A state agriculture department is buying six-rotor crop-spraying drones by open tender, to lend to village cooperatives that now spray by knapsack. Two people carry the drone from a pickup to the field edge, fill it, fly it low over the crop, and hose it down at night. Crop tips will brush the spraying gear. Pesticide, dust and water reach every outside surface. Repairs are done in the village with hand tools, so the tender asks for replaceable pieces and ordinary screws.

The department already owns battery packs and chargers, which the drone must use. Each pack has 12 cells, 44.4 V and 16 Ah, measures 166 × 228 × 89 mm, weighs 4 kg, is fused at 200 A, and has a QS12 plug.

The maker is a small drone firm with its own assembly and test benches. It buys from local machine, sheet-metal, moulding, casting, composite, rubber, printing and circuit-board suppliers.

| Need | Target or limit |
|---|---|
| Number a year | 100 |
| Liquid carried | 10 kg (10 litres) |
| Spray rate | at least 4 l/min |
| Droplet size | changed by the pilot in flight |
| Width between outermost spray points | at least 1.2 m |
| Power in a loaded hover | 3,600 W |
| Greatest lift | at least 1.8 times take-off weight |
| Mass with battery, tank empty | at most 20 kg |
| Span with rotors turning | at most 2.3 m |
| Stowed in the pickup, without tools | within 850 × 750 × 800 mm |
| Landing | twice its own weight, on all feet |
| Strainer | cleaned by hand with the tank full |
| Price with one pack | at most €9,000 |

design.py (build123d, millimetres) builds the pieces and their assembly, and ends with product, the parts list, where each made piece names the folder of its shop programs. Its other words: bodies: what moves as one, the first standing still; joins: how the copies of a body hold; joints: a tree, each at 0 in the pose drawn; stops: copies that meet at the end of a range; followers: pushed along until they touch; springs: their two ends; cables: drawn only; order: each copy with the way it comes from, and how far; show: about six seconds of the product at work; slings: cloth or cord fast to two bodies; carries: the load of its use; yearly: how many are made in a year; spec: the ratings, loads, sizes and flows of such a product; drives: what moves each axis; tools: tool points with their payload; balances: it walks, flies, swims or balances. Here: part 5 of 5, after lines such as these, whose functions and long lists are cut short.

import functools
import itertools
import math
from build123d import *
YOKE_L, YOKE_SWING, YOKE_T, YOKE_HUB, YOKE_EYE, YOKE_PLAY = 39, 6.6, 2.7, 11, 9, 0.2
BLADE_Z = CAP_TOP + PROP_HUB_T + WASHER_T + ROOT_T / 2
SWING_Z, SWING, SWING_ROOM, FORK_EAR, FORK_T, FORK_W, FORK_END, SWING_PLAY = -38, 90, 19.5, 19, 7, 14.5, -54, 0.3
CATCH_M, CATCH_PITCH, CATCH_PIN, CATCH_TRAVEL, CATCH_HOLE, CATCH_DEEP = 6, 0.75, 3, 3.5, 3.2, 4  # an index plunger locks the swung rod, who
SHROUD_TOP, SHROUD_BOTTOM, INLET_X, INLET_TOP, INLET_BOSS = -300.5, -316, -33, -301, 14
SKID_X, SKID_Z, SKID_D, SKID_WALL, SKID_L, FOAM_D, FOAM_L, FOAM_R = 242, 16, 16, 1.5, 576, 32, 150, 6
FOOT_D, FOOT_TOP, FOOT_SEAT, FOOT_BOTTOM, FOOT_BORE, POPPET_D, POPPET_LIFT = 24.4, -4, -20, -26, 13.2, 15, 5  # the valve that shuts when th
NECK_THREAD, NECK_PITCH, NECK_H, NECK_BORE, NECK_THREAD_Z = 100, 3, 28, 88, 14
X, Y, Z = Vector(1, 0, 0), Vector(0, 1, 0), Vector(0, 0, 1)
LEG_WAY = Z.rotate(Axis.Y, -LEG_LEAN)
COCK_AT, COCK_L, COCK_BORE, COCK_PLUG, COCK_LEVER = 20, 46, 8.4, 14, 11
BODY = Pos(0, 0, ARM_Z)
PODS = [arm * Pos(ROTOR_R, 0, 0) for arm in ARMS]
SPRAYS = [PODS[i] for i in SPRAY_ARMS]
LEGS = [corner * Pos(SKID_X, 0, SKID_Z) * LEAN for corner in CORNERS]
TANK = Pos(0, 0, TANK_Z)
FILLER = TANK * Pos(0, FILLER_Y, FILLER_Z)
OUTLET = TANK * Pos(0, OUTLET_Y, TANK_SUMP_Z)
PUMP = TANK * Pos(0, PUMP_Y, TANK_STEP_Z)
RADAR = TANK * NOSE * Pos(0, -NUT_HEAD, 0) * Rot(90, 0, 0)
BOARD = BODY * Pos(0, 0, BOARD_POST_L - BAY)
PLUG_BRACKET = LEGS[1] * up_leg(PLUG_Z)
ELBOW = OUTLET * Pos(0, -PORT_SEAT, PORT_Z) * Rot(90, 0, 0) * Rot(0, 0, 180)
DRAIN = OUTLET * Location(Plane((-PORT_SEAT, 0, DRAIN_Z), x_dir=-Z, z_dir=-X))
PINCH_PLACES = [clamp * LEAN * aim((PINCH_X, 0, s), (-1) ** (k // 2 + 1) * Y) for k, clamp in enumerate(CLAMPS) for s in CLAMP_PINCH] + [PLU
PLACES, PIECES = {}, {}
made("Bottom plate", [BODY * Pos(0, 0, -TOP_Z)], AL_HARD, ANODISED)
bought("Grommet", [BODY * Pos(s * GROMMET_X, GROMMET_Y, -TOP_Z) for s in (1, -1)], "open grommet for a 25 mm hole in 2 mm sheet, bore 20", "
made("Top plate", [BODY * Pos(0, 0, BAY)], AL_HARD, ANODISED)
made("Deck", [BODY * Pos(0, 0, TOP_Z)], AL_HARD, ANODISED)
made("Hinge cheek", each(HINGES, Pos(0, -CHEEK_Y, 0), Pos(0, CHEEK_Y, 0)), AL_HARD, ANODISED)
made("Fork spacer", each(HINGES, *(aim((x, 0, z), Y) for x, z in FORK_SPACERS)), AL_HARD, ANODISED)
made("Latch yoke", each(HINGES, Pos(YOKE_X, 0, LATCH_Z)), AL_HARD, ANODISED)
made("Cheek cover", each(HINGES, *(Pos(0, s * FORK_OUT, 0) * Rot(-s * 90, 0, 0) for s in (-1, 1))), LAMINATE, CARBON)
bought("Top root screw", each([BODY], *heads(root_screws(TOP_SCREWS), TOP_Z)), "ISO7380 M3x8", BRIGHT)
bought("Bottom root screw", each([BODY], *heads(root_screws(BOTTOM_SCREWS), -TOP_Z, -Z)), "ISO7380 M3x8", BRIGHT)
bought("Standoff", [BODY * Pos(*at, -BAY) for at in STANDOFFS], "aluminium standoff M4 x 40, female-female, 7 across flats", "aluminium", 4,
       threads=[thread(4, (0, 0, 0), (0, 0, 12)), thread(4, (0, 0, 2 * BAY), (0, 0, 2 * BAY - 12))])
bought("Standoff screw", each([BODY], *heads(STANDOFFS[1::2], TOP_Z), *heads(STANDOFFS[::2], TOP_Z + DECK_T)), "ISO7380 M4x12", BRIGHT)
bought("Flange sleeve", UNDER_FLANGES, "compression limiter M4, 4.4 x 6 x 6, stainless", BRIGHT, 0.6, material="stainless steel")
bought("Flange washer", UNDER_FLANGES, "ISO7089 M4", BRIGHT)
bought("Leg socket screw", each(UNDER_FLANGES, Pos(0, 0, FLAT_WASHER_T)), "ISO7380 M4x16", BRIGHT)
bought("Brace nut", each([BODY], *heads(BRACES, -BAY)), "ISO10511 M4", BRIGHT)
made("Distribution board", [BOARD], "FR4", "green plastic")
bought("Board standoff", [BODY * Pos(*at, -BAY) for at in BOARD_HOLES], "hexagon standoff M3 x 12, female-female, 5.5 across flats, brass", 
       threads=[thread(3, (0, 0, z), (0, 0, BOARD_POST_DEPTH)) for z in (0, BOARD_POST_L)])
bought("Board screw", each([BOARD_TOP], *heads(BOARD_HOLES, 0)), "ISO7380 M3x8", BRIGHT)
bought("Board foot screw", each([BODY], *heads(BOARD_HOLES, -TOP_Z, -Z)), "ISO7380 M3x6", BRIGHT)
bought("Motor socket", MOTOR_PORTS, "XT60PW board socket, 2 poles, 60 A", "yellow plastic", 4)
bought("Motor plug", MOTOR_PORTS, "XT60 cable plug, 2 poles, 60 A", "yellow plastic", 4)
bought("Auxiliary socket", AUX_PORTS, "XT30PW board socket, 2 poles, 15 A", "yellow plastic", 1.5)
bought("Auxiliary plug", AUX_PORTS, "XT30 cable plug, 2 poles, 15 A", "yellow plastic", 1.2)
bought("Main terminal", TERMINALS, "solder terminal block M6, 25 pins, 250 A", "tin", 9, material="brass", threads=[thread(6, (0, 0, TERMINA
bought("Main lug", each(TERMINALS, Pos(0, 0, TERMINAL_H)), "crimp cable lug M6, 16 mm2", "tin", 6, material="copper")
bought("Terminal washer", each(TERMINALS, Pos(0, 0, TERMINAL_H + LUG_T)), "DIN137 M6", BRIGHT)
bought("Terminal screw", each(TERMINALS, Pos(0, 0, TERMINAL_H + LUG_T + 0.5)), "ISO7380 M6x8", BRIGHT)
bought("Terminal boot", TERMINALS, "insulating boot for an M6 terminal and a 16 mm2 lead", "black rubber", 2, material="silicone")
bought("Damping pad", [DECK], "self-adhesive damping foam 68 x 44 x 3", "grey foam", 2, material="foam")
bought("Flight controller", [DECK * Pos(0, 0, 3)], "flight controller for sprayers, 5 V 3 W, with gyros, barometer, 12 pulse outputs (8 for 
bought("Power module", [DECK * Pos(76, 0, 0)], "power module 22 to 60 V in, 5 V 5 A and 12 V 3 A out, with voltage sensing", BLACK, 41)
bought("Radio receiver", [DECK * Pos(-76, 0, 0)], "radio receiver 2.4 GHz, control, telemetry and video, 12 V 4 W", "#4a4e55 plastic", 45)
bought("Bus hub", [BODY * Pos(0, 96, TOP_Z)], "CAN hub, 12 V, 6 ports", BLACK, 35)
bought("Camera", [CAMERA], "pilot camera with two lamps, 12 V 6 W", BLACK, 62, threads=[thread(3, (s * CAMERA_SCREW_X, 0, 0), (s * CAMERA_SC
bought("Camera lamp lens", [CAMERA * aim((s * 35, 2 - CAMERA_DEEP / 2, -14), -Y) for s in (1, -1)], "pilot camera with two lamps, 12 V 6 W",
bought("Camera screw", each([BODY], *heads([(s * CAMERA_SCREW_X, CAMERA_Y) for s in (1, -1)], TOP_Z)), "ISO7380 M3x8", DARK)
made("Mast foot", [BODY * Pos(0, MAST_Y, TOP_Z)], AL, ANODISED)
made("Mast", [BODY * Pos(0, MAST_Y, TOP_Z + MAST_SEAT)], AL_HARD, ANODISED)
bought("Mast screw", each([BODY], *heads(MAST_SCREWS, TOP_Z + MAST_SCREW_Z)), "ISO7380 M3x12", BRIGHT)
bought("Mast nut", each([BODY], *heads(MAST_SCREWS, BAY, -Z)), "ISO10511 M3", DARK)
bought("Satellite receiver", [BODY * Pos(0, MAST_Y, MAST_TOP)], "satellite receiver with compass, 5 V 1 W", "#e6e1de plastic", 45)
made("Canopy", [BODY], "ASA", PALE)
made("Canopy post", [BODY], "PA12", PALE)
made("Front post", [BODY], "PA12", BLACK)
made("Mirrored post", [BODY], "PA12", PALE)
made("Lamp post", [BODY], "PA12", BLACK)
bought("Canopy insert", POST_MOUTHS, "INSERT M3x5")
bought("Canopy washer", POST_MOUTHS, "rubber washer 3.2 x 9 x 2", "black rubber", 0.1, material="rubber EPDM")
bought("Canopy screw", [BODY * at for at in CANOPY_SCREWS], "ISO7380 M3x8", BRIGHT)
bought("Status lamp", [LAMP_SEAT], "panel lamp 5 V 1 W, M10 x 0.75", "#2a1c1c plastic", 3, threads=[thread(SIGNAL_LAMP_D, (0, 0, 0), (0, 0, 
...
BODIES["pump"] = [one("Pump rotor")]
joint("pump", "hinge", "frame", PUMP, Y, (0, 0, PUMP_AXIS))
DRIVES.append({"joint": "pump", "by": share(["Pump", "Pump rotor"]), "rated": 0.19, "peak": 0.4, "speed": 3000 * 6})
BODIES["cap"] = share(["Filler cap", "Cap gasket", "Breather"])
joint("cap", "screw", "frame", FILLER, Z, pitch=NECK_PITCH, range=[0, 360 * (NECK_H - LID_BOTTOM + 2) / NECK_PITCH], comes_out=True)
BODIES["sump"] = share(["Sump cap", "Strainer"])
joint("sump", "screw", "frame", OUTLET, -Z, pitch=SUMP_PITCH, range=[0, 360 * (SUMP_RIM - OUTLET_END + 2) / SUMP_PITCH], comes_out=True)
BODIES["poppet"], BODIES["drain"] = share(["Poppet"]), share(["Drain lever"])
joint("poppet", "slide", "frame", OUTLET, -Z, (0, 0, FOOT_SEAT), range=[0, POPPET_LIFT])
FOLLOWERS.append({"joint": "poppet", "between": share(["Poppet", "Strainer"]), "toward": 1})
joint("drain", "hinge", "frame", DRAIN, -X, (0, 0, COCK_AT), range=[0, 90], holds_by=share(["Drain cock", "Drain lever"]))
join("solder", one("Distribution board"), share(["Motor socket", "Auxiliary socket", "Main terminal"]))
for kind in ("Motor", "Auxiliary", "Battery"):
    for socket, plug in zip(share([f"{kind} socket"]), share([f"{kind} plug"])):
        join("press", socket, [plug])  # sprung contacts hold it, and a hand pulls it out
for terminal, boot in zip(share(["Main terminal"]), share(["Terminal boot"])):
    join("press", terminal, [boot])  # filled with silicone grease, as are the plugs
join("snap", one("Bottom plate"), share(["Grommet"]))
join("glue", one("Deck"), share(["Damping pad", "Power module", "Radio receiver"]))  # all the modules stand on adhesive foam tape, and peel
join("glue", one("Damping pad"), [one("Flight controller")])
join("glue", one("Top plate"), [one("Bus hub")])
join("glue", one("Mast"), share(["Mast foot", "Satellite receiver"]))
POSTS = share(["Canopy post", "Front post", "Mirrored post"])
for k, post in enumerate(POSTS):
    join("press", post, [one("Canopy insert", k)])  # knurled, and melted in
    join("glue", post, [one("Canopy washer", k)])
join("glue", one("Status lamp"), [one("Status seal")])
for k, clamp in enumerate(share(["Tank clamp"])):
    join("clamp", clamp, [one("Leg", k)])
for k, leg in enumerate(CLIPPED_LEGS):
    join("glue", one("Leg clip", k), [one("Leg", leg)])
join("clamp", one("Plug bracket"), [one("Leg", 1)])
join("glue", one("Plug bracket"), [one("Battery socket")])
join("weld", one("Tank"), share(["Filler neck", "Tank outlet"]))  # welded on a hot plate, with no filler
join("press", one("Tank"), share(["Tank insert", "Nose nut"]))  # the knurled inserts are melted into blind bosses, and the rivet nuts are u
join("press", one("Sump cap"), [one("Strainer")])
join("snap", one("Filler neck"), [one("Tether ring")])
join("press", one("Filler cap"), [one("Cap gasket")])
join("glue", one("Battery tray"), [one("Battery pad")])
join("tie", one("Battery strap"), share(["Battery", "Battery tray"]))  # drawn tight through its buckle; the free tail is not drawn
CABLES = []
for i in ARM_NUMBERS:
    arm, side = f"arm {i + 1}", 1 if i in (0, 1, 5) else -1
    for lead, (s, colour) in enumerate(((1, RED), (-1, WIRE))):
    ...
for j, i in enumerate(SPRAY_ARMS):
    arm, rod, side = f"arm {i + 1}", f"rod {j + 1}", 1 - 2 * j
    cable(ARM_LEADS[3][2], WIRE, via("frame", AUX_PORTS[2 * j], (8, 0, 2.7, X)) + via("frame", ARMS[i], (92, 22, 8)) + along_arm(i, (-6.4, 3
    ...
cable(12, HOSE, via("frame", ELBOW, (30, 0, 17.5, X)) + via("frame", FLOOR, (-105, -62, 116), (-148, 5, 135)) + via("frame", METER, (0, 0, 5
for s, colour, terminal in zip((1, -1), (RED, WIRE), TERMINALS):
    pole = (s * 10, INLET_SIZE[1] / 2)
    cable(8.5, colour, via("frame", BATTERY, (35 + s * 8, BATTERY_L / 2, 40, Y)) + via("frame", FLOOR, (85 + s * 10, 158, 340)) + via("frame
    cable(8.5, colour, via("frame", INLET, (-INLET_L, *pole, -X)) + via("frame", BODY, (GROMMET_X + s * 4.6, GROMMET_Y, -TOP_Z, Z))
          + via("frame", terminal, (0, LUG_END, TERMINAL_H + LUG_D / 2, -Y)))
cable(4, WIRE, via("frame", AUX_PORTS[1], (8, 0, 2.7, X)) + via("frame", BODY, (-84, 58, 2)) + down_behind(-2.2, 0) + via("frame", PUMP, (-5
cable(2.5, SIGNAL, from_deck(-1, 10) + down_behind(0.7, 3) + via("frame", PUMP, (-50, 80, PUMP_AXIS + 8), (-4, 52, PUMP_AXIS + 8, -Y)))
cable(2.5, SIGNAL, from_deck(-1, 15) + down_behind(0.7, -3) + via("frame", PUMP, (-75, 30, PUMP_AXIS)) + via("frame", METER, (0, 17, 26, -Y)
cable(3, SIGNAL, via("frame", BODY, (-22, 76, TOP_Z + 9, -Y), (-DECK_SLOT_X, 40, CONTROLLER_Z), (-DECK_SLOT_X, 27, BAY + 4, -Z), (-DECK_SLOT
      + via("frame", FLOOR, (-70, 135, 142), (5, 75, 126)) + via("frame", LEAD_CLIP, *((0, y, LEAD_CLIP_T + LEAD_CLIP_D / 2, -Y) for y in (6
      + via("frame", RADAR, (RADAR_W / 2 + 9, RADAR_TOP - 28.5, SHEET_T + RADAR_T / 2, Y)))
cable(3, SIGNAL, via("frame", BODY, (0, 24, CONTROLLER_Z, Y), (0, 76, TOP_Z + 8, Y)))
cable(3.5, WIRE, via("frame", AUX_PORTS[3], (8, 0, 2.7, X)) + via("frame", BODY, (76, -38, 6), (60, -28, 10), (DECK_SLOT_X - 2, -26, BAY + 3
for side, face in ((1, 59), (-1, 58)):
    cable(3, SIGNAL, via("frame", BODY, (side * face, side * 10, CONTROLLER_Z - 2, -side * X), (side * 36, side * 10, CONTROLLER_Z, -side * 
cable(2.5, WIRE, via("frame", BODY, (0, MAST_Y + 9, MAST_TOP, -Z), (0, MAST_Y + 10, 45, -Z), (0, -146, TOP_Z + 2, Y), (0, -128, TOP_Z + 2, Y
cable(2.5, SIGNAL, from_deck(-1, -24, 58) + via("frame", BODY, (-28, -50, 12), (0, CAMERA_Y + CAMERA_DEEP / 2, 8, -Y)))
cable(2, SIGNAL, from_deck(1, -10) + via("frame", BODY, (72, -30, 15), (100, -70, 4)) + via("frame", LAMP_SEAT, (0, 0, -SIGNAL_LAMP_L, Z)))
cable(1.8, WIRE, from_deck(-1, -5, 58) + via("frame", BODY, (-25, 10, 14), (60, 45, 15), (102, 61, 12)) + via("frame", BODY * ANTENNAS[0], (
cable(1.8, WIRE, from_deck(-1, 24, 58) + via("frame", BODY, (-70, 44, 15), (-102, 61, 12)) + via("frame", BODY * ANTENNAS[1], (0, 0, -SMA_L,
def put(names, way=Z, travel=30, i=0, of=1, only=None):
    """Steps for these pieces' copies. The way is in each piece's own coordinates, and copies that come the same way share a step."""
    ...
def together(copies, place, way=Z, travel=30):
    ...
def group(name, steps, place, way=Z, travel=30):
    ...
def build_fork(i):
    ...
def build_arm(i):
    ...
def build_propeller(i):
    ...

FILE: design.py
def build_atomiser(j):
    fit, pod, n = lambda names, way=Z, travel=30: put(names, way, travel, j, len(SPRAYS)), SPRAYS[j], j + 1
    can = (fit("Atomiser can") + fit("Spindle seal", -Z) + together(share(["Atomiser motor", "Atomiser spindle"], j, len(SPRAYS)), pod, Z, 70) + fit("Drive pin", Z, 12) + fit("Atomiser shroud", -Z, 40)
           + fit(["Shroud sleeve", "Shroud washer", "Shroud screw", "Metering valve"]) + fit("Atomiser disc", -Z) + fit(["Disc washer", "Disc screw"]))
    fork, pressed = fit("Rod fork"), {}
    for k in (2 * j, 2 * j + 1):
        fork += together([one("Detent", k), one("Detent ball", k)], DETENTS[k], Z, 12)
        pressed[one("Detent ball", k)] = [1.1 * v for v in heading(DETENTS[k], -Z)]
    fork += together(share(["Rod catch", "Catch pin"], j, len(SPRAYS)), CATCHES[j], Z, 12)
    rod = fit("Rod root") + fit("Drop rod", -Z, 35) + fit("Rod pin", Z, 10) + fit(["Rod sleeve", "Sleeve band"], -Z, 205)
    rod += group(f"neck {n}", fit("Atomiser neck") + fit("Can seal", -Z, 15), pod, -Z) + fit("Rod screw") + fit("Rod seal", -Z) + group(f"can {n}", can, pod, -Z) + fit("Can screw", Z, 12)
    rod += group(f"connector {n}", fit("Rod plug") + fit("Rod socket", Z, 12), pod, Z, 75)  # mated under the fork, and pushed back into the root
    hung = group(f"rod {n}", rod, pod, -Z, 40)
    hung[-1]["aside"] = pressed
    return group(f"rod fork {n}", fork, pod, -Z) + fit("Fork screw") + hung + fit("Swing bolt", Z, 20)


def build_tank():
    sump = put("Sump cap") + put("Strainer")
    pump = together(share(["Pump", "Pump rotor"]), PUMP) + put(["Flow meter", "Hose tee"])
    radar = together(share(["Radar", "Radar socket"]), RADAR) + put("Radar bracket", -Z) + put("Radar screw")
    return (put(["Tank", "Tank insert", "Nose nut", "Filler neck", "Tether ring"]) + put("Tank outlet", -Z) + together(share(["Foot valve", "Poppet"]), OUTLET, -Z, 70)
            + together(share(["Drain cock", "Drain lever"]), DRAIN) + put("Outlet elbow") + put("Sump seal", -Z, 10) + group("sump", sump, TANK, -Z, 60)
            + group("pump", pump, TANK, -Z, 60) + put("Pump screw") + group("radar", radar, RADAR)
            + put(["Bracket screw", "Battery tray", "Tray screw", "Battery pad", "Lead clip", "Lead clip screw"])
            + put(["Tank spacer", "Tank washer", "Tank screw"], Z, 60))


ORDER = [{"put": [one("Bottom plate")]}] + put("Grommet") + [step for i in ARM_NUMBERS for step in build_fork(i)]
ORDER += put(["Bottom root screw", "Cheek cover", "Board standoff", "Board foot screw"])
ORDER += put("Standoff") + put("Leg socket", -Z) + put(["Flange sleeve", "Flange washer", "Leg socket screw", "Brace nut"])
for k, post in enumerate(POSTS):
    antenna = [] if post == one("Front post") else put(["Antenna", "Antenna nut"], Z, 15, only=[k // 2])
    ORDER += group(f"post {k + 1}", together([post], BODY) + put(["Canopy insert", "Canopy washer"], only=[k]) + antenna, BODY, Z, 70)
ORDER += group("lamp post", put(["Lamp post", "Status lamp", "Status nut", "Status seal"], Z, 15), BODY, Z, 45)
ORDER += put(["Top plate", "Top root screw"]) + group("board", put(["Distribution board", "Motor socket", "Auxiliary socket", "Main terminal"]), BOARD, Z, 45)
ORDER += put("Board screw") + put(["Motor plug", "Auxiliary plug"], X, 10) + put(["Main lug", "Terminal washer", "Terminal screw", "Terminal boot"])
ORDER += put(["Deck", "Standoff screw", "Damping pad", "Flight controller", "Power module", "Radio receiver", "Bus hub", "Mast foot", "Mast screw", "Mast nut"])
ORDER += together(share(["Camera", "Camera lamp lens"]), BODY, -Z, 40) + put(["Camera screw", "Mast", "Satellite receiver"])
ORDER += put("Leg", -Z, 50) + [step for k in range(len(LEGS)) for step in put(["Leg bolt", "Leg nut"], Z, 35, only=[3 * k + 2])] + put("Leg clip", -Z, 400)
ORDER += group("inlet", put("Plug bracket") + put("Battery socket", -X), PLUG_BRACKET, -Z, 450) + put(["Pinch screw", "Pinch nut"], only=[len(PINCH_PLACES) - 1])
ORDER += group("tank", build_tank(), TANK, -Z, 320)
ORDER += put("Tank clamp", -LEG_WAY, 230)
ORDER += put(["Clamp sleeve", "Clamp washer", "Tank bolt"], Z, 40) + put("Skid tee", -Z, 40) + put("Skid", Y, 400) + put("Tee screw")
for k in range(len(LEGS)):
    ORDER += put(["Leg bolt", "Leg nut"], Z, 35, only=[3 * k, 3 * k + 1]) + put(["Pinch screw", "Pinch nut"], Z, 20, only=[2 * k, 2 * k + 1])
ORDER += put("Skid sleeve", Z, FOAM_L + 5) + put("Skid plug")
for i in ARM_NUMBERS:
    ORDER += build_arm(i)
for j in SPRAY_NUMBERS:
    ORDER += build_atomiser(j)
ORDER += put("Canopy", Z, 160) + put("Canopy screw", Z, 15)
ORDER += group("cap", put("Filler cap") + put("Cap gasket", -Z), FILLER) + put(["Tether", "Tether screw", "Tether nut", "Breather"], Z, 35)
for i in ARM_NUMBERS:
    ORDER += build_propeller(i)
ORDER += [{"put": [one("Battery")], "path": [[0, 0, 14], [0, 260, 0]]}, {"put": [one("Battery strap")], "in_place": "threaded"}] + put("Battery plug", X, 12)

every = lambda name, value, numbers=ARM_NUMBERS: {f"{name} {i + 1}": value for i in numbers}
SHOW = [{"move": every("rotor", 720), "seconds": 1},
        {"move": {**every("rotor", 2880), **every("disc", 4320, SPRAY_NUMBERS), "pump": 1440}, "seconds": 2.5, "steady": True},
        {"move": {**{f"rotor {i + 1}": 3240 + TANGENTIAL * (-1) ** i for i in ARM_NUMBERS}}, "seconds": 0.7},
        {"move": {**{f"blade {i + 1}{'ab'[k]}": -90 * (-1) ** (i + k) for i in ARM_NUMBERS for k in (0, 1)}, **every("rod", SWING, SPRAY_NUMBERS), **every("latch", YOKE_SWING)}, "seconds": 0.8},
        {"move": every("catch", CATCH_TRAVEL, SPRAY_NUMBERS), "seconds": 0.2},
        {"move": {f"arm {i + 1}": fold for i, fold in enumerate(FOLDS)}, "seconds": 1.5}]

product = {
    "name": "Crop-spraying hexacopter",
    "yearly": 100,
    "pieces": PIECES,
    "bodies": BODIES,
    "joins": JOINS,
    "joints": JOINTS,
    "stops": STOPS,
    "springs": SPRINGS,
    "followers": FOLLOWERS,
    "slings": [[one("Tether"), "frame", "cap"]],
    "drives": DRIVES,
    "tools": [{"on": one("Tank"), "at": point(TANK, (0, -20, 15)), "payload_kg": 10}],
    "balances": True,
    "cables": CABLES,
    "order": ORDER,
    "show": SHOW,
    "carries": [{"on": [one("Tank")], "newtons": 100}],
    "spec": {"grams": 15000,
             "volts": 44.4, "watts": 3600,
             "flows": [{"of": "water", "bar": 0.02, "in": point(FILLER, (0, 0, NECK_THREAD_Z)), "out": point(ELBOW, (28, 0, 17.5)), "bore": 4.5,
                        "open": {"sump": 0}, "shut": {"sump": 1080, "poppet": POPPET_LIFT}},
                       {"of": "water", "bar": 0.02, "in": point(FILLER, (0, 0, NECK_THREAD_Z)), "out": point(DRAIN, (0, 0, COCK_L - 2)), "bore": 4.5, "open": {"drain": 90}, "shut": {"drain": 0}},
                       *({"of": "water", "bar": 0.2, "in": point(pod, (INLET_X, 0, INLET_TOP - 2)), "out": point(pod, (-6, 0, SHROUD_BOTTOM + 4)), "bore": 3} for pod in SPRAYS)],
             "loads": [{"on": one("Prop hub"), "newtons": 100, "way": [0, 0, 1], "at": point(PODS[0], (0, 0, BLADE_Z))}]},
}
